**Small round gripper robot for teaching Raspberry Pi programming**

**Who and why**
- Secondary schools and clubs want a table robot that pupils program themselves.
- It drives up to a light upright object, grips it and slides it elsewhere. It needn't lift.
- Pupils should see the working parts.

**What it must do**
- Drive at 0.15 m/s or more, and turn on the spot.
- Cross 1.5 mm table joints and climb on to a 1:12 ramp.
- Hold a 20 g object, 20 to 60 mm across and at least 100 mm tall.
- Sense obstacles over a 110° arc ahead.
- Measure travel in steps of 0.5 mm or finer.
- Run for 2 hours at an average of 2.5 W, from a 3.7 V rechargeable supply.

**Limits**
- Fits a storage compartment 180 mm long, 130 mm wide and 160 mm high, in any gripper position, cables included.
- At most 300 g.
- Used on dry classroom tables.

**Must fit**
- Raspberry Pi Zero: board 65 × 30 mm, 2.75 mm holes at 58 × 23 mm.
- microSD card, 15 × 11 mm.
- Micro USB charger, 5 V, 1 A.

**Use and service**
- Battery and memory card change by hand, without tools.
- At least four spare fixing holes for pupils' own additions.

**Volume, cost and making**
- 200 a year.
- Build cost below €120, computer included.
- The maker is a small electronics and sheet-cutting workshop. No single tool may cost more than €500, and one person does the assembly.

The designer's answer:

**What the brief turns into**

At the 300 g limit, a 1:12 ramp asks for 0.3 × 9.81 / 12 = 0.25 N. Dragging a 20 g object at a floor friction of 0.5 adds 0.1 N. The drive therefore needs about 0.35 N at the tyres. To hold the object's full weight at a finger friction of 0.3, each fingertip must press with 0.2 / (2 × 0.3) = 0.33 N.

**1. Stack the robot in storeys**

The fingers need about 60 mm beyond the rim. A single floor that filled the 130 mm width would make the robot 190 mm long, over the limit. I stack instead: a 100 mm chassis with drive, cell and sensors, a 98 mm disc with the computer, and a deck with the gripper. M3 posts 30 mm long separate the storeys. There is no shell, because pupils should see inside and the tables are dry.

The chassis is the main circuit board, 1.6 mm FR4. A separate plate would add a piece and its fixings.

**2. Two wheels that keep their load**

Four driven wheels would need more motors, or belts, and would scrub in turns. Two 32 mm wheels on a common axle turn on the spot. Each has a brushed 100:1 gearmotor:

- Speed: π × 32 × 100 rpm / 60 = 168 mm/s.
- Force: 2 × 20 N mm rated / 16 mm = 2.5 N, against the 0.35 N needed.

Ball casters stand 30.5 mm ahead of and behind the axle. If both were rigid, the foot of a ramp would lift the tyres: the front ball rises about 30.5 / 12 = 2.5 mm while the rear one still stands on the flat. So the front caster is rigid and the rear one rides on a 0.3 mm steel leaf. It presses with 0.1 N and gives 2.5 mm before its tail meets the chassis.

**3. Count at the motor**

Twelve counts per wheel turn would give steps of 8.4 mm. The same twelve counts on the motor's rear shaft, ahead of the 100:1 gearbox, give 100.5 / 1200 = 0.08 mm. A six-pole magnet turns over two Hall latches on a board soldered to the motor tags.

**4. One cell that leaves by hand**

A protected 18650 cell holds 3.7 × 2.0 = 7.4 Wh. At 85 % conversion and 2.5 W it lasts 2.5 hours. Two step-up converters feed drives and logic separately.

The cell lies across the robot, 16 mm behind the axle. It snaps 11 mm to the rear, then slides out to the left, passing the wheel with 4.0 mm and the rear post's corner with 1.0 mm.

The memory card lies on the centre line and slides out between the front posts. This moves the computer 1.9 mm to the left.

**5. One servo for two fingers**

Two servos would double that cost and need matching in software. One servo straight on a finger's pivot gives 50 / 2 / 62 = 0.40 N per fingertip before mesh losses, and its plastic bush would carry the finger's side load.

I place the servo behind the pivots with a 7-tooth pinion, which drives the left finger's 13-tooth sector. That sector drives the right finger. Rated torque becomes 50 × 13/7 = 93 N mm. With 25 % lost in friction, each fingertip gets 93 × 0.75 / 2 / 62 = 0.56 N, enough for 34 g. The fingers' 44.4° of travel takes 82.5° of the servo's 120°.

At stall the tooth force is 130 / 7 = 18.6 N. Bending at a PETG tooth's root is 6 × 18.6 × 3.5 / (4 × 2.9²) = 12 MPa, against a yield of about 50 MPa. A current shunt lets the controller back off after the first bite.

The fingers run on steel bushes between two 5 mm PETG plates, so each pivot is held at both ends. Three 14 mm posts carry the top plate. The third stands 17 mm ahead of the other two; without it the overhanging gripper would pitch about one line of posts.

**6. Looking under the gripper**

Five multizone time-of-flight sensors stand on the chassis at 0°, ±26.5° and ±53°. With the 25° cones of plain sensors, a strip would stay unseen between neighbours, about 20 mm wide at the rim and 45 mm wide at 1 m. Cones of 45° span 4 × 26.5 + 45 = 151° and overlap by 18.5°, so the strips end 20 / (2 × tan 9.25°) = 61 mm out, about at the fingertips. The middle one looks between the front posts.

The controller masks the zones that see the table and lets the sensors range in turn. At about 0.3 W, one takes 0.3 / 3.3 = 0.09 A of the 3.3 V supply's 0.2 A, beside the controller and encoders. Five at once would draw 5 × 0.09 × 5.1 = 2.3 W of the 2.5 W from the 5.1 V rail.

**7. Making 200 without moulds**

A mould would exceed the €500 tool limit, so every made shape comes from sheet, bar, filament or a board panel.

- **Boards:** FR4, etched and routed. Inside corners keep a cutter radius of 1 mm or more.
- **Disc, plates, fingers:** laser-cut PETG sheet. Acrylic would be about 5 g lighter in all, but a fall from a table may crack it, and pupils could cut themselves on the edges. Pivot holes are drilled and reamed, since they set the gear centres.
- **Deck:** laser-cut 3 mm plywood, about 9 g lighter than PETG of the same size.
- **Caster spring:** laser-cut 301 spring steel, with one light bend.
- **Motor brackets, cell clips:** printed PETG, laid so that the layers follow the bending.
- **Pivot bushes:** turned 303 stainless steel.
- **Pinion:** acetal, turned, broached and cut with a stock hob.
- **Bought:** gearmotors, wheels, casters, servo, cell, computer, range sensors, posts, connectors and fasteners.

**8. Leads**

- A six-wire lead joins each encoder board to the chassis.
- Four wires run from the computer over the disc's front right edge.
- The servo lead arches over the servo and down the right side to a keyed socket reached from outside.
- The cell has two wires per pole and a thermistor wire.

**9. Assembly**

1. Solder the chassis sockets; fit the front caster and the sprung rear one.
2. Clamp down the motors with their encoders; add clips, wheels and lower posts.
3. Plug in the sensors and leads.
4. Screw the computer to the disc, lay the disc on, and turn in the upper posts finger-tight.
5. Screw the gripper posts to the deck, and the deck to the upper posts.
6. Build the gripper as a unit: servo, pinion, bushes, meshed fingers, lower plate. Screw it on.
7. Plug in the servo; fit the cell and the card last, so that both come out first.

**10. Check against the brief**

Not yet in the model that follows: a longer board window for the leaf's tail, front posts further apart and a lower charging current; also a lower grip or more sensors, should the buyer ask for them. These changes and the buyer's answers hold up its release.

| Target | Verdict |
|---|---|
| 180 × 130 × 160 mm | Met: 161 × about 110 × 144 mm, at the worst finger angles and over the leads |
| 300 g | Estimated at 275 g without the leads between boards and the boards' small parts, which leaves 25 g for them. To be weighed |
| 0.15 m/s | 0.16 m/s by calculation with ramp and object, allowing 4 % speed loss. A gearmotor that runs 10 % slow would miss it, so to be tested; a slow one calls for a lower gear ratio |
| 1.5 mm joint, 1:12 ramp | To be tested. Lifting the front ball over the joint takes a push of √(3.5² − 2²) / 2 = 1.4 times its load, still to be compared with the tyres' grip |
| 20 g held | Met by calculation: 34 g at friction 0.3 |
| Object 20 to 60 mm across, 100 mm tall | Sizes fit: pads open to 80 mm and shut to 0.5 mm; finger tops at 91 mm. Grip on round and narrow objects to be tested |
| 110° arc | Met by calculation from 61 mm beyond the rim, where the five cones span 151° without a gap. Nearer in, four strips up to about 20 mm wide stay unseen, and a thin object there may be missed until the robot turns. Question to the buyer: will that do, or are more sensors needed? Masking and ranging in turn are to be tested |
| 0.5 mm steps | Met: 0.08 mm |
| 2 h at 2.5 W, 3.7 V | Met by calculation: 2.5 h |
| Pi Zero, card, charger | Pi Zero and card: met, with holes at 58 × 23 mm and an 11 mm card slot. Charger: 0.4 + 0.6 = 1.0 A leaves nothing of its 1 A, so the charging current must come down |
| Tool-free cell and card | Cell: met, though the clips' life is to be tested. Card: to be tested, since its end lies 1.2 mm behind the front posts and must be drawn out by fingernail |
| Four spare holes | Met: six |
| €120 | Not costed. One servo, brushed motors, the board as chassis and no moulds serve it; the multizone sensors cost more than plain ones. The parts list has to be priced |
| 200 a year, one assembler, €500 a tool | Not shown: assembly has to be timed, and the pinion's broach and hob priced |

Weak spots, open until changed, tested or answered:

- The caster cups clear a 1.5 mm joint by only 0.3 mm, and the ramp uses all of the leaf's travel. The board's window must be lengthened to let the leaf's tail rise.
- The grip is 88 mm above the floor. At a floor friction of 0.5, an object with a base under 2 × 0.5 × 88 = 88 mm, so any in the asked range, may lean as it is dragged. Keeping a 20 mm base upright takes a grip no higher than 20 / (2 × 0.5) = 20 mm, with fingers in the sensors' view. Question to the buyer: may objects lean, or must the gripper come down?
- A round object must stand behind the pads' inner corners, or it can slip out forwards. If the grip test shows this, the pads must be hollowed.
- The pinion's contact ratio is an estimated 1.16, with little reserve for worn pivots: 1.06 with all plays taken up. The wear it can bear has to be worked out.
- The disc has 1.5 mm of PETG outside its rear post holes, hence finger-tight posts. PETG is tougher than acrylic but softer, so the gear mesh at stall and a fall from a table have to be tested.
- The card clears the post corners by 0.2 mm a side. The computer's play on its screws can use that up, so the front posts must stand further apart.
- Charging at 0.4 A takes over 5 hours. The computer, controller and sensors may need the charger's other 0.5 × 5.1 / (0.85 × 5) = 0.6 A.

design.py (build123d, millimetres) builds the pieces and their assembly, and ends with product, the parts list, where each made piece names the folder of its shop programs. Its other words: bodies: what moves as one, the first standing still; joins: how the copies of a body hold; joints: a tree, each at 0 in the pose drawn; couples: gears, screws, belts and cables; rolls: how it runs on the floor; springs: their two ends; cables: drawn only; order: each copy with the way it comes from, and how far; show: about six seconds of the product at work; slack: loose by nature, but captive; along: threaded on before the wire is fixed; flexes: a piece that bends as the hinge; yearly: how many are made in a year; spec: the ratings, loads, sizes and flows of such a product; drives: what moves each axis; tools: tool points with their payload; unit: two parts of one bought reducer or screw. Part 1 of 2:

FILE: design.py
"""A round two-wheeled Raspberry Pi robot with a one-servo gripper. The gripper points to -x; left is -y."""
import math
from collections import namedtuple

from build123d import *


UP = (Align.CENTER, Align.CENTER, Align.MIN)
DOWN = (Align.CENTER, Align.CENTER, Align.MAX)
SIDES = (-1, 1)  # left, right


def polar(radius, degrees):
    return (radius * math.cos(math.radians(degrees)), radius * math.sin(math.radians(degrees)))


def both_sides(*points):
    return [(x, side * y) for x, y in points for side in SIDES]


def row(count, pitch):
    return [(k - (count - 1) / 2) * pitch for k in range(count)]


# Standard fasteners and connectors
M3_CLEAR, M25_CLEAR, M2_CLEAR, TAPPING_CLEAR = 3.2, 2.7, 2.2, 2.4
PIN_PITCH, PIN, PIN_HOLE, PIN_TAIL = 2.54, 0.64, 1.0, 3  # 0.1 inch pin headers
Series = namedtuple("Series", "pitch pin hole height mated ends width")
PH, XH = Series(2, 0.5, 0.75, 6, 8, 3.9, 4.5), Series(2.5, 0.64, 0.95, 7, 9.8, 4.9, 5.75)  # JST PH, 2 A, and JST XH, 3 A
SH_PITCH, SH_WAYS, SH_W, SH_T, SH_DEEP, SH_POCKET, SH_PLUG_OUT = 1, 6, 8, 2.9, 4.25, 3, 2  # JST SH
JR_L, JR_BEVEL, JR_POCKET, JR_WALL = 14, 0.8, 8, 0.9  # JR servo plug, keyed by two bevelled edges, and its shroud
M3_WASHER_D, M3_WASHER_T = 7, 0.5  # ISO 7089
PLUG_GRIP = 0.04

# Bought 32 x 7 wheels for a 3 mm D shaft
WHEEL_D, TYRE_W, TYRE_SHOULDER, TRACK = 32, 7, 1.8, 86
RIM_D, RIM_WALL, HUB_W, BOSS_D = 25, 1.3, 6.5, 6.4
RIDGE_H, RIDGE_W, TYRE_STRETCH = 0.5, 2, 0.6  # the ridge keeps the tyre on
SPOKES, SPOKE_W, SPOKE_ROOT_R, SPOKE_RIM_R, SPOKE_ANGLE, HUB_DRAFT = 3, 1.6, 2.5, 2, 45, 1
HUB_PLAY, CRUSH_RIB_R, CRUSH = 0.1, 0.3, 0.1  # three crush ribs press the shaft against the bore's flat

# N20 micro metal gearmotor, lying on its flat
MOTOR_W, MOTOR_H, GEARBOX_L, CAN_L, GEAR_RATIO = 12, 10, 9, 15, 100
GEARBOX_PLATE, GEARBOX_MIDDLE = 0.8, 5.2
SHAFT_D, SHAFT_FLAT, SHAFT_L, REAR_SHAFT_D, REAR_SHAFT_L, REAR_BOSS_L = 3, 2.5, 9.3, 1, 4.5, 1.2
TAG_SPAN, MAGNET_D, MAGNET_T, MAGNET_PRESS, MAGNET_GAP = 7, 9, 2, 0.05, 1.6  # the gap leaves 0.5 over the Hall latches
MOTOR_Y = 37.5
MOTOR_BACK = GEARBOX_L + CAN_L + REAR_BOSS_L
BRACKET_L, BRACKET_WALL, BRACKET_PLAY, BRACKET_SPAN, BRACKET_EAR_T, BRACKET_W, BRACKET_RIB = 11, 1.5, 0.4, 20, 5, 26, 0.7
BRACKET_PINCH, CELL_STOP_H, CELL_STOP_W = 0.3, 17, 6  # the gap under the ears that the screws draw on; the horns that stop the cell
ENCODER_FRONT, ENCODER_REAR, ENCODER_H, ENCODER_T, ENCODER_SOCKET_X = -15.5, 6.5, 13, 1.2, -12
TAG_HOLE, REAR_SHAFT_HOLE = 1.7, 1.6

# Chassis board
CHASSIS_D, CHASSIS_T, NOTCH_W, NOTCH_Y, ROUTER_R = 100, 1.6, 37, 38, 1
ENCODER_SLOT_W = 2.6
FRONT_POST = (-43, 8.4)
REAR_POST, POST_AF, POST_L, POST_THREAD_L, STUD_L = (40, 22.5), 4.7, 30, 9, 8  # finger-tight, 0.1 N m: 15 MPa on the disc
DEBUG_X, DEBUG_WAYS = -46.5, 4
CASTER_X, CASTER_SPAN, CASTER_H, CASTER_FLANGE, CASTER_BALL, CASTER_CUP = 30.5, 13.5, 8.4, 2, 7, 9
CASTER_WINDOW, CASTER_WINDOW_R = (11.5, 21.5), 2  # the rear caster rises into it
# The rear caster rides on a leaf of 0.08 N/mm: it presses on the floor with 0.1 N and gives 2.5 mm, so the tyres keep their load on edges and ramps
LEAF_T, LEAF_W, LEAF_PAD, LEAF_R, LEAF_PLAY, LEAF_FREE, LEAF_HINGE_X = 0.3, 12, (14, 19), 1.5, 0.4, 1.5, -7.5
SWITCH_PINS, SWITCH_PITCH, SWITCH_PIN_HOLE, SWITCH_LUGS, SWITCH_LUG_HOLE = 3, 2, 0.9, 8.2, 1.5  # C&K OS102011MA1Q
# Connectors on the chassis: x, y, turn
MOTOR_SOCKET_AT = [(-24, side * 22.5, 90 + side * 90) for side in SIDES]
LINK_SOCKET_AT, LINK_WAYS = (-33, 17, 90), 4
CELL_SOCKET_AT, CELL_WAYS = (41.5, 10.5, 90), 5
SERVO_SOCKET_AT, SERVO_WAYS = (24.5, 26, 180), 3
USB_AT, SWITCH_AT = (47.3, -2.5, 90), (43.5, -13.2, 90)

# Range sensors: radius of the socket, and bearing from straight ahead
SENSOR_RING, SENSOR_MIDDLE, SENSOR_STEP = 45.7, 37.5, 26.5
SENSOR_AT = [(SENSOR_RING if k else SENSOR_MIDDLE, k * SENSOR_STEP) for k in (2, 1, 0, -1, -2)]
SENSOR_W, SENSOR_H, SENSOR_T, SENSOR_WAYS, SENSOR_PIN_EDGE = 18, 12.7, 1, 7, 1.5
SENSOR_HOLE, SENSOR_HOLE_SPAN, SENSOR_HOLE_Y = 2.2, 12.7, 8.7
SENSOR_CHIP, SENSOR_CHIP_Y = (3, 6.4, 1.5), 6  # upright, so that the middle one's 45 degree cone clears the front posts
SOCKET_H, HEADER_NECK, HEADER_PIN_L = 8.5, 1.5, 6

# Protected 18650 cell, 68 to 70 long, in two clips. It snaps out to the rear and leaves between the left wheel and post
CELL_D, CELL_L, CELL_X, CELL_Z, CELL_END_PLAY, CELL_PULL = 18.6, 69, 16, 27.5, 2, 11
CLIP_Y, CLIP_W, CLIP_WALL, CLIP_WRAP, CLIP_LIP, CLIP_FOOT_X, CLIP_FOOT_L, CLIP_SCREW_SPAN = 20, 8, 2, 20, 2.5, -1, 12, 6
CLIP_PILOT, CLIP_PILOT_DEEP = 1.7, 5.6

# Disc and computer
DISC_D, DISC_T, LAMP_HOLE, LAMP_AT = 98, 3, 3, (-15.5, -27)
PI_L, PI_W, PI_T, PI_CORNER, PI_HOLES, PI_HOLE, PI_X, PI_SPACER = 65, 30, 1.4, 3, (58, 23), 2.75, -4, 2  # Raspberry Pi Zero
PI_HDMI_X, PI_USB_X, PI_CARD_AT, PI_CHIP_AT = -20.1, (8.9, 21.5), (-25.3, 1.9), (-7.5, -1.7)
PI_Y = -PI_CARD_AT[1]
PI_WAYS, PI_HEADER_WAYS = 20, 14  # a keyed socket takes pins 4, 6, 8 and 10, and a plain header pins 13 to 40

# Deck
DECK_W, DECK_T, DECK_HOLE, DECK_HOLES, DECK_SMALL_HOLE, DECK_SMALL_AT = 59, 3, 5.5, [(17, 12), (31.5, 12)], 3, (33.5, 21)
GRIPPER_POST, GRIPPER_POST_L = (-1, 12), 14
THIRD_POST_AT = (-18, 8)  # behind the servo: it takes the gripper's pitching moment
NUT_RELIEF = 6  # in the front edge, under the pivots' lock nuts

# Gripper
SHEET_T, PIVOT_X = 5, -47.5
MODULE, PRESSURE_ANGLE, BACKLASH = 2, 20, 0.15  # teeth
FINGER_TEETH, PINION_TEETH, PINION_SHIFT, PINION_D = 13, 7, 0.5, 19.3
PINION_DISTANCE, PINION_BEARING = 20.8, 22  # from the left pivot; the contact ratio is 1.16, and 1.06 with all plays taken up
PIVOT_Y = MODULE * FINGER_TEETH / 2
PIVOT_HOLE, PIVOT_PLAY, END_PLAY, WASHER_T, BUSH_BORE, BUSH_CHAMFER = 7, 0.1, 0.6, 0.5, 3.1, 0.3
SPIGOT_HOLE, SPIGOT_PLAY, SPIGOT_L = 4.5, 0.05, 3  # the bush's ends locate it in reamed holes of both plates
BUSH_D, BUSH_L, SPIGOT_D = PIVOT_HOLE - PIVOT_PLAY, WASHER_T + SHEET_T + END_PLAY, SPIGOT_HOLE - SPIGOT_PLAY
PLATE_EDGE = [(-58.5, 2.5), (-61, 6), (-61, 18), (-53, 26), (-44, 26), (-36, 21), (-23, 21)]
PLATE_TAIL = [(-23, 16), (3.5, 16)]
PLATE_CORNER_R = 1
FINGER_BACK = [(-9.5, 11), (-1.5, 24), (2, 28), (22, 36), (33, 35), (55.5, 27.5)]  # forward and outward from the pivot
FINGER_TIP, FINGER_PAD, SERRATIONS, SERRATION_DEEP = (58, 23), (50.5, 18), 5, 0.7
FINGER_INSIDE = [(25.5, 22.5), (15.5, 14), (19, 4.5), (12, 0)]
FINGER_HEEL = [(-11, 3), (-10.5, -3)]  # the right finger's, clear of the pinion
FINGER_WINDOW, FINGER_WINDOW_R = [(3.5, 23.5), (13, 17.5), (24, 31.5)], 0.8
FINGER_SHUT, FINGER_OPEN = 33.4, 11
PINION_FACE, PINION_HUB_D, PINION_FLOOR, DRIVER_HOLE = 4, 8, 2.6, 6  # the teeth run 0.9 under the top plate and 1.2 over the lower one
SPLINE_PLAY, SPLINE_CHAMFER, RELIEF_D, RELIEF_W = 0.05, 0.4, 5.1, 0.7  # the broach runs out in a relief, so the shaft's end seats on the floor

# FS90 micro servo, standing on its shoulder
SERVO_L, SERVO_W, SERVO_H, SERVO_OFFSET, SERVO_LEAD_Z = 22.5, 12.2, 22, 5.3, 17
EAR_L, EAR_T, EAR_Z, EAR_SPAN = 32.2, 2.4, 4, 27.8
HUMP_D, HUMP_H, SMALL_HUMP_D, SMALL_HUMP_Y, HUMP_PLAY = 11.6, 4, 5.6, 6.2, 0.4
SPLINE_D, SPLINE_ROOT, SPLINE_TEETH, SPLINE_END, SPLINE_DEEP = 4.8, 4.3, 21, 7.3, 3  # 21T micro servo spline
SERVO_RATED, SERVO_STALL = 50, 130  # N mm

# Heights above the floor
AXLE_Z = WHEEL_D / 2
CHASSIS_TOP = AXLE_Z - MOTOR_H / 2
CHASSIS_Z = CHASSIS_TOP - CHASSIS_T
CASTER_SHIM = CHASSIS_Z - CASTER_H  # between the front caster and the chassis
LEAF_TOP = CASTER_H - CASTER_FLANGE
DISC_Z = CHASSIS_TOP + POST_L
PI_Z = DISC_Z + DISC_T + PI_SPACER
DECK_Z = DISC_Z + DISC_T + POST_L
TOP_PLATE_Z = DECK_Z + DECK_T + M3_WASHER_T + GRIPPER_POST_L
SERVO_Z = TOP_PLATE_Z + SHEET_T
BUSH_Z = TOP_PLATE_Z - BUSH_L
FINGER_Z = BUSH_Z + WASHER_T
PINION_Z, PINION_L = SERVO_Z - SPLINE_END - PINION_FLOOR, PINION_FLOOR + SPLINE_DEEP

# Places in plan
POSTS = both_sides(FRONT_POST, REAR_POST)
GRIPPER_POSTS = [*both_sides(GRIPPER_POST), THIRD_POST_AT]
TAIL_HOLE_AT = (GRIPPER_POST[0], 0)
PIVOTS = both_sides((PIVOT_X, PIVOT_Y))
SERVO_X, SERVO_Y = (a + b for a, b in zip(PIVOTS[0], polar(PINION_DISTANCE, PINION_BEARING)))
SERVO_SCREWS = [(SERVO_X, SERVO_Y + SERVO_OFFSET + y) for y in row(2, EAR_SPAN)]
PI_SCREWS = [(PI_X + x, PI_Y + y) for x in row(2, PI_HOLES[0]) for y in row(2, PI_HOLES[1])]
BRACKET_Y = MOTOR_Y - BRACKET_L / 2
BRACKET_SCREWS = both_sides(*[(x, BRACKET_Y) for x in row(2, BRACKET_SPAN)])
FRONT_CASTER_SCREWS, REAR_CASTER_SCREWS = (both_sides((x, CASTER_SPAN / 2)) for x in (-CASTER_X, CASTER_X))
CLIP_SCREWS = both_sides(*[(CELL_X + CLIP_FOOT_X + x, CLIP_Y) for x in row(2, CLIP_SCREW_SPAN)])
ENCODER_SLOTS = both_sides(((ENCODER_FRONT + ENCODER_REAR) / 2, MOTOR_Y - MOTOR_BACK - ENCODER_T / 2))
SENSOR_SOCKET_AT = [(*polar(radius, 180 + bearing), bearing - 90) for radius, bearing in SENSOR_AT]

# The fingers' teeth stand a quarter pitch ahead of and behind the line of the pivots.
FINGER_PITCH = 360 / FINGER_TEETH
MESH_TOOTH = -90 + FINGER_PITCH / 4
LEFT_TEETH = [MESH_TOOTH + FINGER_PITCH * k for k in range(-4, 3)]  # they reach round to the pinion
RIGHT_TEETH = [MESH_TOOTH + FINGER_PITCH * (k - 0.5) for k in range(-1, 3)]
FINGER_RATIO = PINION_TEETH / FINGER_TEETH
PINION_TURN = PINION_BEARING + 180 + 180 / PINION_TEETH - (MESH_TOOTH + 180 - PINION_BEARING) / FINGER_RATIO


def placed(at, z=0):
    x, y, turn = at
    return Location((x, y, z), (0, 0, turn))


def pin_places(at, count, pitch):
    return [placed(at) * Pos(x, 0) for x in row(count, pitch)]


def involute_teeth(teeth, shift, tip_r, angles):
    """Edges of teeth centred at the given angles, each with the round root that follows it."""
    pitch_r = MODULE * teeth / 2
    base_r, root_r = pitch_r * math.cos(math.radians(PRESSURE_ANGLE)), pitch_r + MODULE * (shift - 1.25)
    thick = MODULE * (math.pi / 2 + 2 * shift * math.tan(math.radians(PRESSURE_ANGLE))) - BACKLASH

    def involute(r):
        angle = math.acos(base_r / r)
        return math.tan(angle) - angle

    flank = [(r, math.degrees(thick / 2 / pitch_r + involute(pitch_r) - involute(r))) for r in (base_r + (tip_r - base_r) * k for k in (0, 0.15, 0.35, 0.65, 1))]
    pitch = 360 / teeth
    for angle in angles:
        rising, falling = [polar(r, angle - half) for r, half in flank], [polar(r, angle + half) for r, half in flank[::-1]]
        for points in (rising[:3], rising[2:], (rising[-1], polar(tip_r, angle), falling[0]), falling[:3], falling[2:]):
            yield points
        yield (falling[-1], polar(root_r, angle + pitch / 2), polar(base_r, angle + pitch - flank[0][1]))


def spline_outline(play=0):
    return [polar(((SPLINE_D, SPLINE_ROOT)[k % 2] + play) / 2, 180 * k / SPLINE_TEETH) for k in range(2 * SPLINE_TEETH)]


# ---------------------------------------------------------------- boards

def chassis_outline():
    with BuildSketch() as outline:
        Circle(CHASSIS_D / 2)
        with Locations(*both_sides((0, NOTCH_Y + NOTCH_W / 2))):
            RectangleRounded(NOTCH_W, NOTCH_W, ROUTER_R, mode=Mode.SUBTRACT)
        with Locations(*ENCODER_SLOTS):
            SlotOverall(ENCODER_REAR - ENCODER_FRONT + ENCODER_SLOT_W, ENCODER_SLOT_W, mode=Mode.SUBTRACT)
        with Locations((CASTER_X, 0)):
            RectangleRounded(*CASTER_WINDOW, CASTER_WINDOW_R, mode=Mode.SUBTRACT)
    return outline.sketch


def make_chassis_board():
    headers = [p for at in SENSOR_SOCKET_AT for p in pin_places(at, SENSOR_WAYS, PIN_PITCH)]
    headers += pin_places(SERVO_SOCKET_AT, SERVO_WAYS, PIN_PITCH)
    holes = [
        (M3_CLEAR, POSTS),
        (M2_CLEAR, BRACKET_SCREWS + FRONT_CASTER_SCREWS),
        (TAPPING_CLEAR, CLIP_SCREWS),
        (PIN_HOLE, headers + pin_places((DEBUG_X, 0, 90), DEBUG_WAYS, PIN_PITCH)),
        (PH.hole, pin_places(LINK_SOCKET_AT, LINK_WAYS, PH.pitch)),
        (XH.hole, pin_places(CELL_SOCKET_AT, CELL_WAYS, XH.pitch)),
        (SWITCH_PIN_HOLE, pin_places(SWITCH_AT, SWITCH_PINS, SWITCH_PITCH)),
        (SWITCH_LUG_HOLE, pin_places(SWITCH_AT, 2, SWITCH_LUGS)),
    ]
    outline = chassis_outline()
    with BuildPart() as board:
        extrude(outline, CHASSIS_T)
        for diameter, places in holes:
            with Locations(*places):
                Hole(diameter / 2)
    return board.part


def sensor_outline():
    with BuildSketch() as outline:
        with Locations((0, SENSOR_H / 2 - SENSOR_PIN_EDGE)):
            Rectangle(SENSOR_W, SENSOR_H)
    return outline.sketch


def make_sensor_board():
    outline = sensor_outline()
    with BuildPart() as board:
        extrude(outline, SENSOR_T)
        with GridLocations(PIN_PITCH, 0, SENSOR_WAYS, 1):
            Hole(PIN_HOLE / 2)
        with Locations(*[(x, SENSOR_HOLE_Y) for x in row(2, SENSOR_HOLE_SPAN)]):
            Hole(SENSOR_HOLE / 2)
    return board.part


def encoder_outline():
    with BuildSketch() as outline:
        with Locations(((ENCODER_FRONT + ENCODER_REAR) / 2, 0)):
            RectangleRounded(ENCODER_REAR - ENCODER_FRONT, ENCODER_H, ROUTER_R)
    return outline.sketch


def make_encoder_board():
    outline = encoder_outline()
    with BuildPart() as board:
        extrude(outline, ENCODER_T)
        Hole(REAR_SHAFT_HOLE / 2)
        with GridLocations(TAG_SPAN, 0, 2, 1):
            Hole(TAG_HOLE / 2)
    return board.part


# ---------------------------------------------------------------- laser-cut pieces

def make_disc():
    with BuildPart() as disc:
        with BuildSketch():
            Circle(DISC_D / 2)
        extrude(amount=DISC_T)
        with Locations(*POSTS):
            Hole(M3_CLEAR / 2)
        with Locations(*PI_SCREWS):
            Hole(M25_CLEAR / 2)
        with Locations(LAMP_AT):
            Hole(LAMP_HOLE / 2)
    return disc.part


def make_deck():
    with BuildPart() as deck:
        with BuildSketch():
            Circle(DISC_D / 2)
            Rectangle(2 * DISC_D, DECK_W, mode=Mode.INTERSECT)
            with Locations(*PIVOTS):
                Circle(NUT_RELIEF / 2, mode=Mode.SUBTRACT)
        extrude(amount=DECK_T)
        with Locations(*POSTS, *GRIPPER_POSTS):
            Hole(M3_CLEAR / 2)
        with Locations(*both_sides(*DECK_HOLES)):
            Hole(DECK_HOLE / 2)
        with Locations(*both_sides(DECK_SMALL_AT)):
            Hole(DECK_SMALL_HOLE / 2)
    return deck.part


def plate_outline(half):
    with BuildSketch() as outline:
        Polygon(*[(x, -y) for x, y in half], *half[::-1], align=None)
        fillet(outline.vertices(), PLATE_CORNER_R)
    return outline.sketch


def make_top_plate():
    outline = plate_outline(PLATE_EDGE + PLATE_TAIL)
    with BuildPart() as plate:
        extrude(outline, SHEET_T)
        with BuildSketch():  # keyhole for the servo's gear hump
            with Locations((SERVO_X, SERVO_Y)):
                Circle((HUMP_D + HUMP_PLAY) / 2)
                SlotCenterPoint((0, SMALL_HUMP_Y / 2), (0, SMALL_HUMP_Y), SMALL_HUMP_D + HUMP_PLAY)
        extrude(amount=SHEET_T, mode=Mode.SUBTRACT)
        with Locations(*GRIPPER_POSTS, TAIL_HOLE_AT):
            Hole(M3_CLEAR / 2)
        with Locations(*PIVOTS):
            Hole(SPIGOT_HOLE / 2)
        with Locations(*SERVO_SCREWS):  # M2
            Hole(1)
    return plate.part


def make_lower_plate():
    outline = plate_outline(PLATE_EDGE)
    with BuildPart() as plate:
        extrude(outline, SHEET_T)
        with Locations(*PIVOTS):
            Hole(SPIGOT_HOLE / 2)
        with Locations((SERVO_X, SERVO_Y)):  # room for the pinion's screw and its driver
            Hole(DRIVER_HOLE / 2)
    return plate.part


def finger(angles, heel):
    """Along +x from its pivot, with the outside toward +y, and teeth at the given angles."""
    teeth = list(involute_teeth(FINGER_TEETH, 0, MODULE * (FINGER_TEETH / 2 + 1), angles))
    tip, pad = Vector(FINGER_TIP), Vector(FINGER_PAD)
    sunk = (tip - pad).normalized().rotate(Axis.Z, 90) * SERRATION_DEEP
    serration = [pad + (tip - pad) * (k / 2 / SERRATIONS) + sunk * (k % 2) for k in range(2 * SERRATIONS + 1)]
    with BuildPart() as blank:
        with BuildSketch():
            with BuildLine():
                for points in teeth:
                    ThreePointArc(*points)
                Polyline(teeth[-1][-1], *FINGER_INSIDE[::-1], *serration, *FINGER_BACK[::-1], *heel, teeth[0][0])
            make_face()
        extrude(amount=SHEET_T)
        with BuildSketch() as window:
            Polygon(*FINGER_WINDOW, align=None)
            fillet(window.vertices(), FINGER_WINDOW_R)
        extrude(amount=SHEET_T, mode=Mode.SUBTRACT)
        Hole(PIVOT_HOLE / 2)
    return blank.part


def make_left_finger():
    return finger(LEFT_TEETH, [])


def make_right_finger():
    return finger(RIGHT_TEETH, FINGER_HEEL)


def make_caster_spring():
    """Flat as it sits under the two casters' flanges; free, it is bent down behind the front one."""
    with BuildPart() as leaf:
        with BuildSketch() as outline:
            Rectangle(2 * CASTER_X, LEAF_W)
            with GridLocations(2 * CASTER_X, 0, 2, 1):
                RectangleRounded(*LEAF_PAD, LEAF_R)
            fillet(outline.vertices().filter_by(lambda v: math.isclose(abs(v.Y), LEAF_W / 2)), LEAF_R)
        extrude(amount=LEAF_T)
        with GridLocations(2 * CASTER_X, 0, 2, 1):
            Hole((CASTER_CUP + LEAF_PLAY) / 2)
        with Locations(*FRONT_CASTER_SCREWS, *REAR_CASTER_SCREWS):
            Hole(M2_CLEAR / 2)
    return leaf.part


# ---------------------------------------------------------------- turned pieces

def make_pivot_bush():
    with BuildPart() as bush:
        with Locations((0, 0, -SPIGOT_L)):
            Cylinder(SPIGOT_D / 2, BUSH_L + 2 * SPIGOT_L, align=UP)
        chamfer(bush.edges().filter_by(GeomType.CIRCLE), BUSH_CHAMFER)
        Cylinder(BUSH_D / 2, BUSH_L, align=UP)
        chamfer(bush.edges().filter_by(GeomType.CIRCLE).group_by(SortBy.RADIUS)[-1], BUSH_CHAMFER)
        Hole(BUSH_BORE / 2)
    return bush.part


def make_pinion():
    teeth = involute_teeth(PINION_TEETH, PINION_SHIFT, PINION_D / 2, [360 * k / PINION_TEETH for k in range(PINION_TEETH)])
    with BuildPart() as pinion:
        with BuildSketch():
            with BuildLine():
                for points in teeth:
                    ThreePointArc(*points)
            make_face()
        extrude(amount=PINION_FACE)
        Cylinder(PINION_HUB_D / 2, PINION_L, align=UP)
        with Locations((0, 0, PINION_L)):
            CounterSinkHole(M2_CLEAR / 2, SPLINE_ROOT / 2 + SPLINE_CHAMFER, counter_sink_angle=90)
        with BuildSketch(Plane.XY.offset(PINION_L)):
            Polygon(*spline_outline(SPLINE_PLAY), align=None)
        extrude(amount=-SPLINE_DEEP, mode=Mode.SUBTRACT)
        with Locations((0, 0, PINION_FLOOR)):
            Cylinder(RELIEF_D / 2, RELIEF_W, align=UP, mode=Mode.SUBTRACT)
    return pinion.part


# ---------------------------------------------------------------- printed pieces

def make_motor_bracket():
    """The chassis lies at z = 0; the gearbox's face is flush with the +y end."""
    inside = MOTOR_W + BRACKET_PLAY
    outside, rib_l = inside + 2 * BRACKET_WALL, GEARBOX_MIDDLE - GEARBOX_PLATE - BRACKET_PLAY
    with BuildPart() as bracket:
        with BuildSketch(Plane.XZ) as section:
            with Locations((0, BRACKET_PINCH)):
                Rectangle(outside, MOTOR_H + BRACKET_WALL - BRACKET_PINCH, align=(Align.CENTER, Align.MIN))
                Rectangle(BRACKET_W, BRACKET_EAR_T - BRACKET_PINCH, align=(Align.CENTER, Align.MIN))
            fillet(section.vertices().group_by(Axis.Y)[-1], 2)
        extrude(amount=BRACKET_L / 2, both=True)
        with BuildSketch(Plane.XZ.offset(-BRACKET_L / 2)):  # keeps the cell off the tyre
            with Locations((0, BRACKET_PINCH)):
                Rectangle(BRACKET_W, MOTOR_H + BRACKET_WALL - BRACKET_PINCH, align=(Align.CENTER, Align.MIN))
            with Locations(*[(x, BRACKET_EAR_T) for x in row(2, BRACKET_W - CELL_STOP_W)]):
                RectangleRounded(CELL_STOP_W, CELL_STOP_H - BRACKET_EAR_T, 2, align=(Align.CENTER, Align.MIN))
        extrude(amount=MOTOR_Y - (CELL_L + CELL_END_PLAY) / 2)
        Box(inside, BRACKET_L, MOTOR_H, align=UP, mode=Mode.SUBTRACT)
        with Locations((0, (BRACKET_L - GEARBOX_MIDDLE - GEARBOX_PLATE) / 2, MOTOR_H)):  # lies between the gearbox's plates and takes the end load
            Box(MOTOR_W / 3, rib_l, BRACKET_RIB, align=DOWN)
        with GridLocations(BRACKET_SPAN, 0, 2, 1):
            Hole(TAPPING_CLEAR / 2)
    return bracket.part


def make_cell_clip():
    """The cell's axis is the y axis; the mouth opens toward +x, and the upper arm springs."""
    inner, outer, foot = CELL_D / 2, CELL_D / 2 + CLIP_WALL, CHASSIS_TOP - CELL_Z
    barb, back, flare = Vector(polar(inner, 90 - CLIP_WRAP)), Vector(polar(outer, 90 - CLIP_WRAP)), Vector(polar(CLIP_LIP, 25))
    with BuildPart() as clip:
        with BuildSketch(Plane.XZ) as arms:
            with BuildLine():
                ThreePointArc((-inner, 0), (0, inner), barb)
                Polyline(barb, barb + flare, back + flare, back)
                ThreePointArc(back, (0, outer), (-outer, 0))
                mirror(about=Plane.XZ)
            make_face()
            fillet(arms.vertices().sort_by(Axis.X)[-4:], CLIP_WALL / 4)
        extrude(amount=CLIP_W / 2, both=True)
        with BuildSketch(Plane.XZ):
            left, right = (CLIP_FOOT_X + x for x in row(2, CLIP_FOOT_L))
            Polygon((left, foot), (right, foot), (right, CLIP_WALL / 2 - outer), (0, -inner), (left, left), align=None)
            Circle(inner + CLIP_WALL / 4, mode=Mode.SUBTRACT)
        extrude(amount=CLIP_W / 2, both=True)
        with Locations(*[(CLIP_FOOT_X + x, 0, foot) for x in row(2, CLIP_SCREW_SPAN)]):
            Cylinder(CLIP_PILOT / 2, CLIP_PILOT_DEEP, align=UP, mode=Mode.SUBTRACT)
    return clip.part


# ---------------------------------------------------------------- bought: wheel

def d_section(diameter, across_flat):
    with BuildSketch() as section:
        Circle(diameter / 2)
        with Locations((0, across_flat - diameter / 2)):
            Rectangle(diameter, diameter, align=(Align.CENTER, Align.MIN), mode=Mode.SUBTRACT)
    return section.sketch


def make_wheel_hub():
    bore = d_section(SHAFT_D + HUB_PLAY, SHAFT_FLAT + HUB_PLAY / 2)  # 3 mm D shaft
    ribs = [polar(SHAFT_D / 2 - CRUSH + CRUSH_RIB_R, angle) for angle in (210, 270, 330)]
    with BuildPart() as hub:
        with BuildSketch():
            Circle(RIM_D / 2)
        extrude(amount=HUB_W / 2)
        with BuildSketch() as windows:
            Circle(RIM_D / 2 - RIM_WALL)
            Circle(BOSS_D / 2, mode=Mode.SUBTRACT)
            with PolarLocations(0, SPOKES):
                Rectangle(RIM_D, SPOKE_W, align=(Align.MIN, Align.CENTER), mode=Mode.SUBTRACT)
            fillet(windows.vertices().filter_by(lambda v: Vector(v).length > BOSS_D), SPOKE_RIM_R)
            fillet(windows.vertices().filter_by(lambda v: Vector(v).length < BOSS_D / 2 + 0.1), SPOKE_ROOT_R)
        extrude(amount=HUB_W / 2, taper=-HUB_DRAFT, mode=Mode.SUBTRACT)
        with BuildSketch(Plane.XZ):
            Polygon((RIM_D / 2 - RIDGE_H, 0), (RIM_D / 2 + RIDGE_H, 0), (RIM_D / 2 + RIDGE_H, RIDGE_W / 4), (RIM_D / 2 - RIDGE_H, 3 * RIDGE_W / 4), align=None)
        revolve()
        mirror(about=Plane.XY)
        extrude(bore, HUB_W, both=True, mode=Mode.SUBTRACT)
        chamfer(hub.edges().filter_by(lambda e: abs(e.center().Z) > HUB_W / 2 - 0.01 and math.hypot(*tuple(e @ 0.5)[:2]) < SHAFT_D / 2 + HUB_PLAY), 0.3)
        with Locations(*ribs):
            Cylinder(CRUSH_RIB_R, HUB_W - 2)
    return hub.part


def make_tyre():
    seat = (RIM_D - TYRE_STRETCH) / 2
    half = [(seat + RIDGE_H, RIDGE_W / 4), (seat, RIDGE_W / 2), (seat, TYRE_W / 2), (WHEEL_D / 2, TYRE_W / 2)]
    with BuildPart() as tyre:
        with BuildSketch(Plane.XZ) as section:
            Polygon(*[(r, -z) for r, z in half], *half[::-1], align=None)
            fillet(section.vertices().group_by(Axis.X)[-1], TYRE_SHOULDER)
        revolve()
    return tyre.part


# ---------------------------------------------------------------- bought: gearmotor (face at z = 0, shaft toward +z)

def make_gearbox():
    with BuildPart() as gearbox:
        with BuildSketch(*[Plane.XY.offset(-z) for z in (0, GEARBOX_MIDDLE, GEARBOX_L - GEARBOX_PLATE)]):
            RectangleRounded(MOTOR_W, MOTOR_H, 0.8)
        extrude(amount=-GEARBOX_PLATE)
        with Locations((3.8, 3), (-3.8, -3)):  # pillars
            Cylinder(1.1, GEARBOX_L, align=DOWN)
        with Locations((3.3, -1.9), (-3.3, 1.9)):  # the idler gears on their pins
            Cylinder(0.5, GEARBOX_L, align=DOWN)
            with Locations((0, 0, -1.2), (0, 0, -6.3)):
                Cylinder(1.1, 1.7, align=DOWN)
        with Locations((3.3, -1.9, -3.2), (-3.3, 1.9, -4.2)):
            Cylinder(2.1, 0.7, align=DOWN)
        Cylinder(1.95, 0.6, align=UP)
        with Locations((0, 0, 0.6)):
            CounterBoreHole(REAR_SHAFT_D / 2 + 0.6, SHAFT_D / 2 + 0.02, 0.6 + GEARBOX_MIDDLE + GEARBOX_PLATE)
        with GridLocations(9, 0, 2, 1):  # M1.6
            Hole(0.8, GEARBOX_PLATE)
    return gearbox.part


def make_output_shaft():
    flat = d_section(SHAFT_D, SHAFT_FLAT)
    with BuildPart() as shaft:
        extrude(flat, SHAFT_L)
        chamfer(shaft.edges().group_by(Axis.Z)[-1], 0.3)
        with Locations((0, 0, 1.2)):
            Cylinder(SHAFT_D / 2, 1.2 + GEARBOX_MIDDLE + GEARBOX_PLATE, align=DOWN)
        with Locations((0, 0, -GEARBOX_PLATE - 0.05)):  # last gear
            Cylinder(2.6, 2, align=DOWN)
    return shaft.part


def make_motor():
    with BuildPart() as motor:
        with BuildSketch(Plane.XY.offset(-GEARBOX_L)):
            Circle(MOTOR_W / 2)
            Rectangle(2 * MOTOR_W, MOTOR_H, mode=Mode.INTERSECT)
        extrude(amount=-CAN_L)
        with Locations((0, 0, -GEARBOX_L - CAN_L)):
            Cylinder(2.5, REAR_BOSS_L, align=DOWN)
            with GridLocations(TAG_SPAN, 0, 2, 1):
                Box(0.3, 1.5, REAR_BOSS_L + ENCODER_T + 0.4, align=DOWN)
        with Locations((0, 0, -GEARBOX_L - 1)):
            Cylinder(3.9, CAN_L - 3, align=DOWN, mode=Mode.SUBTRACT)
        Hole(REAR_SHAFT_D / 2 + 0.02)
    return motor.part


def make_motor_rotor():
    front = GEARBOX_MIDDLE + GEARBOX_PLATE + 0.4
    with BuildPart() as rotor:
        with Locations((0, 0, -front)):
            Cylinder(REAR_SHAFT_D / 2, MOTOR_BACK + REAR_SHAFT_L - front, align=DOWN)
            Cylinder(1, 1.6, align=DOWN)
        with Locations((0, 0, -GEARBOX_L - 1.1)):
            Cylinder(3.7, CAN_L - 3.2, align=DOWN)
    return rotor.part


def make_ring(outside, bore, length):
    with BuildPart() as ring:
        Cylinder(outside / 2, length, align=UP)
        Hole(bore / 2)
    return ring.part


# ---------------------------------------------------------------- bought: servo, caster, cell

def make_servo():
    """Origin on the output's axis, at the shoulder; the output points down."""
    with BuildPart() as servo:
        with Locations((0, SERVO_OFFSET)):
            Box(SERVO_W, SERVO_L, SERVO_H, align=UP)
        fillet(servo.edges().filter_by(Axis.Z), 0.8)
        chamfer(servo.edges().group_by(Axis.Z)[-1], 0.4)
        with BuildSketch(Plane.XY.offset(EAR_Z + EAR_T), Plane.XY.offset(SERVO_LEAD_Z)):  # seams of the three case parts
            with Locations((0, SERVO_OFFSET)):
                Rectangle(SERVO_W + 1, SERVO_L + 1)
                RectangleRounded(SERVO_W - 0.5, SERVO_L - 0.5, 0.6, mode=Mode.SUBTRACT)
        extrude(amount=0.3, mode=Mode.SUBTRACT)
        with BuildSketch(Plane.XY.offset(EAR_Z)):
            with Locations((0, SERVO_OFFSET)):
                RectangleRounded(SERVO_W, EAR_L, 1)
                with GridLocations(0, EAR_SPAN, 1, 2):
                    Circle(M2_CLEAR / 2, mode=Mode.SUBTRACT)
                with GridLocations(0, EAR_L, 1, 2):
                    Rectangle(1.1, EAR_L - EAR_SPAN, mode=Mode.SUBTRACT)
        extrude(amount=EAR_T)
        with BuildSketch():
            Circle(HUMP_D / 2)
            SlotCenterPoint((0, SMALL_HUMP_Y / 2), (0, SMALL_HUMP_Y), SMALL_HUMP_D)
        extrude(amount=-HUMP_H)
        Cylinder(SPLINE_D / 2 + 0.03, HUMP_H, align=DOWN, mode=Mode.SUBTRACT)
        Cylinder(4.6, 2, align=DOWN, mode=Mode.SUBTRACT)
        with Locations((0, SERVO_OFFSET, SERVO_H)):  # heads of the four case screws
            with GridLocations(SERVO_W - 3.6, SERVO_L - 3.6, 2, 2):
                Hole(1.1, 0.8)
        with Locations((0, SERVO_OFFSET - SERVO_L / 2, SERVO_LEAD_Z)):  # notch for the lead
            Box(4.4, 2, 1.8, mode=Mode.SUBTRACT)
    return servo.part


def make_servo_output():
    with BuildPart() as output:
        with Locations((0, 0, -0.1)):
            Cylinder(4.4, 1.8, align=DOWN)
            Cylinder(SPLINE_D / 2, HUMP_H, align=DOWN)
        with BuildSketch(Plane.XY.offset(-HUMP_H)):
            Polygon(*spline_outline(), align=None)
        extrude(amount=HUMP_H - SPLINE_END)
        with Locations((0, 0, -SPLINE_END)):  # M2
            Cylinder(1, 5.5, align=UP, mode=Mode.SUBTRACT)
    return output.part


def make_caster_flange(thickness):
    with BuildPart() as flange:
        with BuildSketch():
            SlotCenterToCenter(CASTER_SPAN, 5.5, rotation=90)
            Circle(CASTER_BALL / 2 + 1.2)
            with GridLocations(0, CASTER_SPAN, 1, 2):
                Circle(M2_CLEAR / 2, mode=Mode.SUBTRACT)
        extrude(amount=-thickness)
    return flange.part


def make_caster():
    flange = make_caster_flange(CASTER_FLANGE)
    with BuildPart() as caster:
        add(flange)
        Cylinder(CASTER_CUP / 2, CASTER_H - 1.8, align=DOWN)
        chamfer(caster.edges().group_by(Axis.Z)[0], 0.8)
        with Locations((0, 0, CASTER_BALL / 2 - CASTER_H)):
            Sphere(CASTER_BALL / 2 + 0.04, mode=Mode.SUBTRACT)
    return caster.part


def make_caster_ball():
    with BuildPart() as ball:
        Sphere(CASTER_BALL / 2)
    return ball.part


def make_cell():
    with BuildPart() as cell:
        Cylinder(CELL_D / 2, CELL_L)
        fillet(cell.edges().filter_by(GeomType.CIRCLE), 1.2)
    return cell.part


# ---------------------------------------------------------------- bought: the computer's parts, on the top face of its board

def make_computer():
    with BuildPart() as board:
        with BuildSketch():
            RectangleRounded(PI_L, PI_W, PI_CORNER)
        extrude(amount=PI_T)
        with GridLocations(*PI_HOLES, 2, 2):
            Hole(PI_HOLE / 2)
        with Locations((0, PI_HOLES[1] / 2)):
            with GridLocations(PIN_PITCH, PIN_PITCH, PI_WAYS, 2):
                Hole(PIN_HOLE / 2)
        with Locations((5, 4, PI_T), (12, -5.5, PI_T), (-21, -5.2, PI_T), (23, 4, PI_T)):  # rows of small parts
            with GridLocations(1.8, 0, 4, 1):
                Box(0.9, 1.5, 0.6, align=UP)
    return board.part


def make_chip(length, width, height):
    with BuildPart() as chip:
        Box(length, width, height, align=UP)
        chamfer(chip.edges().group_by(Axis.Z)[-1], 0.2)
    return chip.part


def make_port(width, depth, height):
    """A socket's steel shell with its tongue; the mouth is at y = 0 and faces -y."""
    with BuildPart() as port:
        with BuildSketch(Plane.XZ) as mouth:
            Rectangle(width, height, align=(Align.CENTER, Align.MIN))
            chamfer(mouth.vertices().group_by(Axis.Y)[0], height / 3)
        extrude(amount=-depth)
        with BuildSketch(Plane.XZ):
            add(mouth.sketch_local)
            offset(amount=-0.3)
            with Locations((0, 0.6 * height)):
                Rectangle(width - 2.6, 0.6, mode=Mode.SUBTRACT)
        extrude(amount=1.5 - depth, mode=Mode.SUBTRACT)
        with Locations(*[(x, depth / 3, height) for x in row(2, width / 2)]):  # windows for the plug's latches
            Box(0.8, 1.4, 0.4, align=DOWN, mode=Mode.SUBTRACT)
    return port.part


def make_card_socket():
    with BuildPart() as socket:
        Box(11.4, 12, 1.4, align=UP)
        with Locations((-0.5, 0, 0.3)):
            Box(11.4, 11 - PLUG_GRIP, 0.8, align=UP, mode=Mode.SUBTRACT)
    return socket.part


def make_memory_card():
    with BuildPart() as card:  # microSD
        with BuildSketch():
            RectangleRounded(15, 11, 0.8)
        extrude(amount=0.8)
    return card.part


# ---------------------------------------------------------------- bought: connectors and switch, standing on z = 0

def make_pin_header(ways, rows):
    """The insulator of a straight header."""
    with BuildPart() as header:
        with BuildSketch():
            with GridLocations(PIN_PITCH, 0, ways, 1):
                RectangleRounded(PIN_PITCH + 0.1, rows * PIN_PITCH, 0.5)
            with GridLocations(PIN_PITCH, PIN_PITCH, ways, rows):
                Rectangle(PIN, PIN - PLUG_GRIP, mode=Mode.SUBTRACT)
        extrude(amount=PIN_PITCH)
    return header.part


def make_straight_pins(ways, rows):
    with BuildPart() as pins:
        with Locations((0, 0, -PIN_TAIL)):
            with GridLocations(PIN_PITCH, PIN_PITCH, ways, rows):
                Box(PIN, PIN, PIN_TAIL + PIN_PITCH + HEADER_PIN_L, align=UP)
    return pins.part


def make_header_strip():
    """The insulator of a sensor's angled header, just below the board's lower edge."""
    with BuildPart() as strip:
        with BuildSketch(Plane.XZ.offset(HEADER_NECK)):
            with Locations((0, PIN_PITCH / 2)):
                with GridLocations(PIN_PITCH, 0, SENSOR_WAYS, 1):
                    RectangleRounded(PIN_PITCH + 0.1, PIN_PITCH, 0.5)
                    Rectangle(PIN, PIN, mode=Mode.SUBTRACT)
        extrude(amount=PIN_PITCH)
    return strip.part


def make_header_pins():
    with BuildPart() as pins:
        with BuildSketch(*[Plane.YZ.offset(x) for x in row(SENSOR_WAYS, PIN_PITCH)]):
            with BuildLine():
                FilletPolyline((0, -SENSOR_T - 1), (0, PIN_PITCH / 2), (-HEADER_NECK - PIN_PITCH - HEADER_PIN_L, PIN_PITCH / 2), radius=0.7)
            trace(line_width=PIN)
        extrude(amount=PIN / 2, both=True)
    return pins.part


def make_sensor_socket():
    with BuildPart() as socket:
        Box(SENSOR_WAYS * PIN_PITCH + 0.4, PIN_PITCH, SOCKET_H, align=UP)
        with GridLocations(PIN_PITCH, 0, SENSOR_WAYS, 1):
            Box(PIN, 0.4, PIN_TAIL, align=DOWN)
            with Locations((0, 0, SOCKET_H)):
                Box(PIN, PIN - PLUG_GRIP, HEADER_PIN_L + 0.5, align=DOWN, mode=Mode.SUBTRACT)
    return socket.part


def jr_section(grip):
    with BuildSketch() as section:
        Rectangle(SERVO_WAYS * PIN_PITCH + grip, PIN_PITCH)
        chamfer(section.vertices().group_by(Axis.Y)[-1], JR_BEVEL)
    return section.sketch


def make_servo_socket():
    """Right-angled; its mouth faces -y."""
    pocket, height = jr_section(0), PIN_PITCH + 2 * JR_WALL
    with BuildPart() as socket:
        with Locations((0, PIN)):
            Box(SERVO_WAYS * PIN_PITCH + 2 * JR_WALL, PIN + HEADER_NECK + PIN_PITCH + JR_POCKET, height, align=(Align.CENTER, Align.MAX, Align.MIN))
        with BuildSketch(Plane.XZ.offset(HEADER_NECK + PIN_PITCH)):
            with Locations((0, height / 2)):
                add(pocket)
        extrude(amount=JR_POCKET, mode=Mode.SUBTRACT)
        with GridLocations(PIN_PITCH, 0, SERVO_WAYS, 1):
            Box(PIN, PIN, PIN_TAIL, align=DOWN)
    return socket.part


def make_servo_plug():
    section = jr_section(PLUG_GRIP)
    with BuildPart() as plug:
        extrude(section, JR_L)
        with GridLocations(PIN_PITCH, 0, SERVO_WAYS, 1):
            Box(PIN, PIN, HEADER_PIN_L + 0.5, align=UP, mode=Mode.SUBTRACT)
            with Locations((0, 0, JR_L)):
                Box(1.4, 1.4, 1, align=DOWN, mode=Mode.SUBTRACT)
    return plug.part


def make_jst_socket(series, ways):
    span = (ways - 1) * series.pitch
    with BuildPart() as socket:
        with Locations((0, -0.55)):
            Box(span + series.ends, series.width, series.height, align=UP)
            with Locations((0, 0, series.height)):
                Box(span + series.ends - 1, series.width - 1, series.height - 1.5, align=DOWN, mode=Mode.SUBTRACT)
                Box(span - 1, series.width, series.height - 1.5, align=(Align.CENTER, Align.MIN, Align.MAX), mode=Mode.SUBTRACT)  # keyway
        with GridLocations(series.pitch, 0, ways, 1):
            Box(series.pin, series.pin, PIN_TAIL, align=DOWN)
    return socket.part


def make_jst_plug(series, ways):
    span = (ways - 1) * series.pitch
    with BuildPart() as plug:
        with Locations((0, -0.55, series.mated)):
            Box(span + series.ends - 1 + PLUG_GRIP, series.width - 1, series.mated - 1.5, align=DOWN)
            Box(span + series.ends - 0.1, series.width, 0.8, align=DOWN)
            Box(span - 1.2, series.width / 2, series.mated - 1.5, align=(Align.CENTER, Align.MIN, Align.MAX))  # key
    return plug.part


def sh_plug_shape(grip):
    """Along z from the socket's mouth inward, with a key rib at each end."""
    with BuildPart() as plug:
        Box(SH_W - 1.6, SH_T - 1 + grip, SH_POCKET, align=DOWN)
        with Locations((0, 0.4)):
            Box(SH_W - 0.8, 0.6, SH_POCKET, align=DOWN)
    return plug.part


def make_sh_socket():
    """Its mouth is at z = 0 and faces +z; the board lies under it (top entry) or at its -y side (side entry)."""
    pocket = sh_plug_shape(0)
    with BuildPart() as socket:
        Box(SH_W, SH_T, SH_DEEP, align=DOWN)
        add(pocket, mode=Mode.SUBTRACT)
    return socket.part


def make_sh_plug():
    nose = sh_plug_shape(PLUG_GRIP)
    with BuildPart() as plug:
        add(nose)
        Box(SH_W - 1, SH_T - 0.4, SH_PLUG_OUT, align=UP)
    return plug.part


def make_power_switch():
    with BuildPart() as switch:
        Box(8.6, 4.4, 4.7, align=UP)
        with Locations((1, -2.2, 2.4)):
            Box(2, 4, 2, align=(Align.CENTER, Align.MAX, Align.CENTER))
        with GridLocations(SWITCH_PITCH, 0, SWITCH_PINS, 1):
            Box(0.5, 0.3, PIN_TAIL, align=DOWN)
        with GridLocations(SWITCH_LUGS, 0, 2, 1):
            Box(0.4, 1.2, PIN_TAIL, align=DOWN)
    return switch.part


# ---------------------------------------------------------------- bought: posts, screws and nuts

def make_post(length, stud=False):
    """An M3 hexagon spacer on z = 0, tapped at both ends, or with a stud below."""
    with BuildPart() as post:
        with BuildSketch():
            RegularPolygon(POST_AF / 2, 6, major_radius=False)
        extrude(amount=length)
        with Locations((0, 0, length)):
            Hole(1.5, POST_THREAD_L)
        if stud:
            Cylinder(1.5, STUD_L, align=DOWN)
        else:
            Cylinder(1.5, POST_THREAD_L, align=UP, mode=Mode.SUBTRACT)
    return post.part


def make_screw(d, length, head_d, head_h):
    """A cross-recessed pan head screw."""
    with BuildPart() as screw:
        Cylinder(head_d / 2, head_h, align=UP)
        fillet(screw.edges().sort_by(Axis.Z)[-1], head_h / 2)
        Cylinder(d / 2, length, align=DOWN)
        chamfer(screw.edges().sort_by(Axis.Z)[0], d / 8)
        with Locations((0, 0, head_h)):
            with PolarLocations(0, 2, angular_range=180):
                Box(d, d / 4, head_h / 2, align=DOWN, mode=Mode.SUBTRACT)
    return screw.part


def make_lock_nut(d, across_flats, height):
    with BuildPart() as nut:
        with BuildSketch():
            RegularPolygon(across_flats / 2, 6, major_radius=False)
        extrude(amount=0.8 * d)
        Cylinder(across_flats / 2 - 0.15, height, align=UP)
        chamfer(nut.edges().group_by(Axis.Z)[-1], d / 8)
        Hole(d / 2)
    return nut.part


# ---------------------------------------------------------------- where things stand

OVER = Rot(180, 0, 0)
MOTORS = [Location((0, side * MOTOR_Y, AXLE_Z), (-side * 90, 0, 0)) for side in SIDES]
SHAFTS = [motor * Rot(0, 0, SPOKE_ANGLE) for motor in MOTORS]
WHEELS = [shaft * Pos(0, 0, TRACK / 2 - MOTOR_Y) for shaft in SHAFTS]
ENCODERS = [motor * Pos(0, 0, -MOTOR_BACK) * OVER for motor in MOTORS]
ENCODER_SOCKETS = [board * placed((ENCODER_SOCKET_X, 0, -90), ENCODER_T) * Pos(0, -2.6, SH_T / 2) * Rot(90, 0, 0) for board in ENCODERS]
MOTOR_SOCKETS = [placed(at, CHASSIS_TOP) * Pos(0, 0.45, SH_DEEP) for at in MOTOR_SOCKET_AT]
SENSOR_SOCKETS = [placed(at, CHASSIS_TOP) for at in SENSOR_SOCKET_AT]
SENSOR_FACES = [socket * Pos(0, PIN_PITCH / 2, SOCKET_H + PIN_PITCH + HEADER_NECK) * Rot(90, 0, 0) for socket in SENSOR_SOCKETS]
CASTERS = [Pos(x, 0, CASTER_H) for x in (-CASTER_X, CASTER_X)]
BALLS = [caster * Pos(0, 0, CASTER_BALL / 2 - CASTER_H) for caster in CASTERS]
PI_FACE = Pos(PI_X, PI_Y, PI_Z + PI_T)
PI_HEADER = PI_FACE * Pos((PI_WAYS - PI_HEADER_WAYS) * PIN_PITCH / 2, PI_HOLES[1] / 2)
PI_SOCKET = PI_FACE * placed((row(PI_WAYS, PIN_PITCH)[1] + (LINK_WAYS - 1) * PIN_PITCH / 2, PI_HOLES[1] / 2 + PIN_PITCH / 2, 180))
SERVO = Pos(SERVO_X, SERVO_Y, SERVO_Z)
SERVO_PLUG = placed(SERVO_SOCKET_AT, CHASSIS_TOP) * Pos(0, -HEADER_NECK - PIN_PITCH, JR_WALL + PIN_PITCH / 2) * Rot(90, 0, 0)
FINGERS = [Location((*PIVOTS[0], FINGER_Z), (0, 0, 180)), Location((*PIVOTS[1], FINGER_Z + SHEET_T), (0, 180, 0))]

if __name__ == "__main__":
    m3_screw, m25_screw, tapping_screw = make_screw(3, 8, 5.6, 2.4), make_screw(2.5, 10, 5, 2.1), make_screw(2.2, 6.5, 4.2, 1.8)
    plate_screw, pivot_screw = make_screw(3, 10, 5.6, 2.4), make_screw(3, 25, 5.6, 2.4)
    bracket_screw, caster_screw, pinion_screw = (make_screw(2, length, 4, 1.6) for length in (10, 8, 6))
    m2_nut, m25_nut, m3_nut = make_lock_nut(2, 4, 2.2), make_lock_nut(2.5, 5, 2.75), make_lock_nut(3, 5.5, 4)
    gearbox, motor, rotor, shaft, magnet = make_gearbox(), make_motor(), make_motor_rotor(), make_output_shaft(), make_ring(MAGNET_D, REAR_SHAFT_D - MAGNET_PRESS, MAGNET_T)
    bracket, hub, tyre, encoder, clip = make_motor_bracket(), make_wheel_hub(), make_tyre(), make_encoder_board(), make_cell_clip()
    sensor, sensor_socket, header_strip, header_pins = make_sensor_board(), make_sensor_socket(), make_header_strip(), make_header_pins()
    range_sensor = make_chip(*SENSOR_CHIP)
    sh_socket, sh_plug, micro_usb = make_sh_socket(), make_sh_plug(), make_port(7.5, 5.6, 2.6)
    m3_washer, servo_spacer = make_ring(M3_WASHER_D, M3_CLEAR, M3_WASHER_T), make_ring(4, M2_CLEAR, EAR_Z)
    lower_post, upper_post, gripper_post = make_post(POST_L), make_post(POST_L, stud=True), make_post(GRIPPER_POST_L)
    bush, washer = make_pivot_bush(), make_ring(12, PIVOT_HOLE + 0.2, WASHER_T)
    caster, ball, pi_spacer = make_caster(), make_caster_ball(), make_ring(5, M25_CLEAR, PI_SPACER)
    assembly = Compound(children=[
        Pos(0, 0, CHASSIS_Z) * make_chassis_board(),  # Chassis board-1

        *[at * sensor_socket for at in SENSOR_SOCKETS],  # Sensor socket
        *[at * Pos(0, 0, -SENSOR_T) * sensor for at in SENSOR_FACES],  # Sensor board
        *[at * Pos(0, SENSOR_CHIP_Y) * range_sensor for at in SENSOR_FACES],  # Range sensor
        *[at * header_strip for at in SENSOR_FACES],  # Sensor header
        *[at * header_pins for at in SENSOR_FACES],  # Sensor header pins
        *[at * sh_socket for at in MOTOR_SOCKETS],  # Motor socket
        *[at * sh_socket for at in ENCODER_SOCKETS],  # Encoder socket
        *[at * sh_plug for at in MOTOR_SOCKETS + ENCODER_SOCKETS],  # Motor lead plug
        placed(LINK_SOCKET_AT, CHASSIS_TOP) * make_jst_socket(PH, LINK_WAYS),  # Link socket-1
        placed(LINK_SOCKET_AT, CHASSIS_TOP) * make_jst_plug(PH, LINK_WAYS),  # Link plug-1
        placed(CELL_SOCKET_AT, CHASSIS_TOP) * make_jst_socket(XH, CELL_WAYS),  # Supply socket-1
        placed(CELL_SOCKET_AT, CHASSIS_TOP) * make_jst_plug(XH, CELL_WAYS),  # Supply plug-1
        placed(SERVO_SOCKET_AT, CHASSIS_TOP) * make_servo_socket(),  # Servo socket-1
        SERVO_PLUG * make_servo_plug(),  # Servo plug-1
        placed(USB_AT, CHASSIS_TOP) * Pos(0, -3.4) * micro_usb,  # Charging socket-1
        placed(SWITCH_AT, CHASSIS_TOP) * make_power_switch(),  # Power switch-1
        *[at * gearbox for at in MOTORS],  # Gearbox
        *[at * motor for at in MOTORS],  # Motor
        *[at * rotor for at in MOTORS],  # Motor rotor
        *[at * shaft for at in SHAFTS],  # Output shaft
        *[at * encoder for at in ENCODERS],  # Encoder board
        *[at * Pos(0, 0, ENCODER_T + MAGNET_GAP) * magnet for at in ENCODERS],  # Encoder magnet
        *[Location((0, side * BRACKET_Y, CHASSIS_TOP), (0, 0, 90 - side * 90)) * bracket for side in SIDES],  # Motor bracket
        *[Pos(*at, CHASSIS_TOP + BRACKET_EAR_T) * bracket_screw for at in BRACKET_SCREWS],  # Bracket screw
        *[Pos(*at, CHASSIS_Z) * OVER * m2_nut for at in BRACKET_SCREWS],  # Bracket nut
        *[at * hub for at in WHEELS],  # Wheel hub
        *[at * tyre for at in WHEELS],  # Tyre
        *[at * caster for at in CASTERS],  # Caster
        *[at * ball for at in BALLS],  # Caster ball
        Pos(-CASTER_X, 0, CHASSIS_Z) * make_caster_flange(CASTER_SHIM),  # Caster shim-1
        Pos(0, 0, LEAF_TOP - LEAF_T) * make_caster_spring(),  # Caster spring-1
        *[Pos(*at, LEAF_TOP - LEAF_T) * OVER * caster_screw for at in FRONT_CASTER_SCREWS + REAR_CASTER_SCREWS],  # Caster screw
        *[Pos(*at, CHASSIS_TOP) * m2_nut for at in FRONT_CASTER_SCREWS],  # Caster nut
        *[Pos(*at, CASTER_H) * m2_nut for at in REAR_CASTER_SCREWS],  # Caster nut
        *[Pos(CELL_X, side * CLIP_Y, CELL_Z) * clip for side in SIDES],  # Cell clip
        *[Pos(*at, CHASSIS_Z) * OVER * tapping_screw for at in CLIP_SCREWS],  # Clip screw
        Location((CELL_X, 0, CELL_Z), (90, 0, 0)) * make_cell(),  # Battery-1
        *[Pos(*at, CHASSIS_TOP) * lower_post for at in POSTS],  # Lower post
        *[Pos(*at, CHASSIS_Z) * OVER * m3_screw for at in POSTS],  # Chassis screw
        Pos(0, 0, DISC_Z) * make_disc(),  # Disc-1
        Pos(PI_X, PI_Y, PI_Z) * make_computer(),  # Computer-1
        PI_FACE * Pos(*PI_CHIP_AT) * make_chip(12, 12, 1.2),  # Computer processor-1
        PI_FACE * Pos(7, -1) * make_chip(5, 4.5, 0.7),  # Computer radio-1
        PI_FACE * Pos(20, -2) * make_chip(4, 4, 1.2),  # Computer regulator-1
        PI_FACE * Pos(PI_L / 2 - 1.7, 0) * make_chip(4.4, 17, 1.3),  # Computer camera socket-1
        PI_FACE * Pos(PI_HDMI_X, -PI_W / 2 - 0.5) * make_port(11.2, 7.7, 3.3),  # Computer HDMI socket-1
        *[PI_FACE * Pos(x, -PI_W / 2 - 1) * micro_usb for x in PI_USB_X],  # Computer USB socket
        PI_FACE * Pos(*PI_CARD_AT) * make_card_socket(),  # Computer card socket-1
        PI_FACE * Pos(*PI_CARD_AT) * Pos(-2.3, 0, 0.3) * make_memory_card(),  # Memory card-1
        PI_HEADER * make_pin_header(PI_HEADER_WAYS, 2),  # Computer header-1
        PI_HEADER * make_straight_pins(PI_HEADER_WAYS, 2),  # Computer header pins-1
        PI_SOCKET * make_jst_socket(XH, LINK_WAYS),  # Computer socket-1
        PI_SOCKET * make_jst_plug(XH, LINK_WAYS),  # Computer plug-1
        *[Pos(*at, DISC_Z + DISC_T) * pi_spacer for at in PI_SCREWS],  # Computer spacer
        *[Pos(*at, PI_Z + PI_T) * m25_screw for at in PI_SCREWS],  # Computer screw
        *[Pos(*at, DISC_Z) * OVER * m25_nut for at in PI_SCREWS],  # Computer nut
        *[Pos(*at, DISC_Z + DISC_T) * upper_post for at in POSTS],  # Upper post
        Pos(0, 0, DECK_Z) * make_deck(),  # Deck-1
        *[Pos(*at, DECK_Z + DECK_T) * m3_screw for at in POSTS],  # Deck screw
        *[Pos(*at, z) * m3_washer for z in (DECK_Z + DECK_T, DECK_Z - M3_WASHER_T) for at in GRIPPER_POSTS],  # Post washer
        *[Pos(*at, TOP_PLATE_Z - GRIPPER_POST_L) * gripper_post for at in GRIPPER_POSTS],  # Gripper post
        *[Pos(*at, DECK_Z - M3_WASHER_T) * OVER * m3_screw for at in GRIPPER_POSTS],  # Post screw
        Pos(0, 0, TOP_PLATE_Z) * make_top_plate(),  # Top plate-1
        *[Pos(*at, SERVO_Z) * plate_screw for at in GRIPPER_POSTS],  # Top plate screw
        Pos(0, 0, BUSH_Z - SHEET_T) * make_lower_plate(),  # Lower plate-1
        *[Pos(*at, BUSH_Z) * bush for at in PIVOTS],  # Pivot bush
        *[Pos(*at, BUSH_Z) * washer for at in PIVOTS],  # Thrust washer
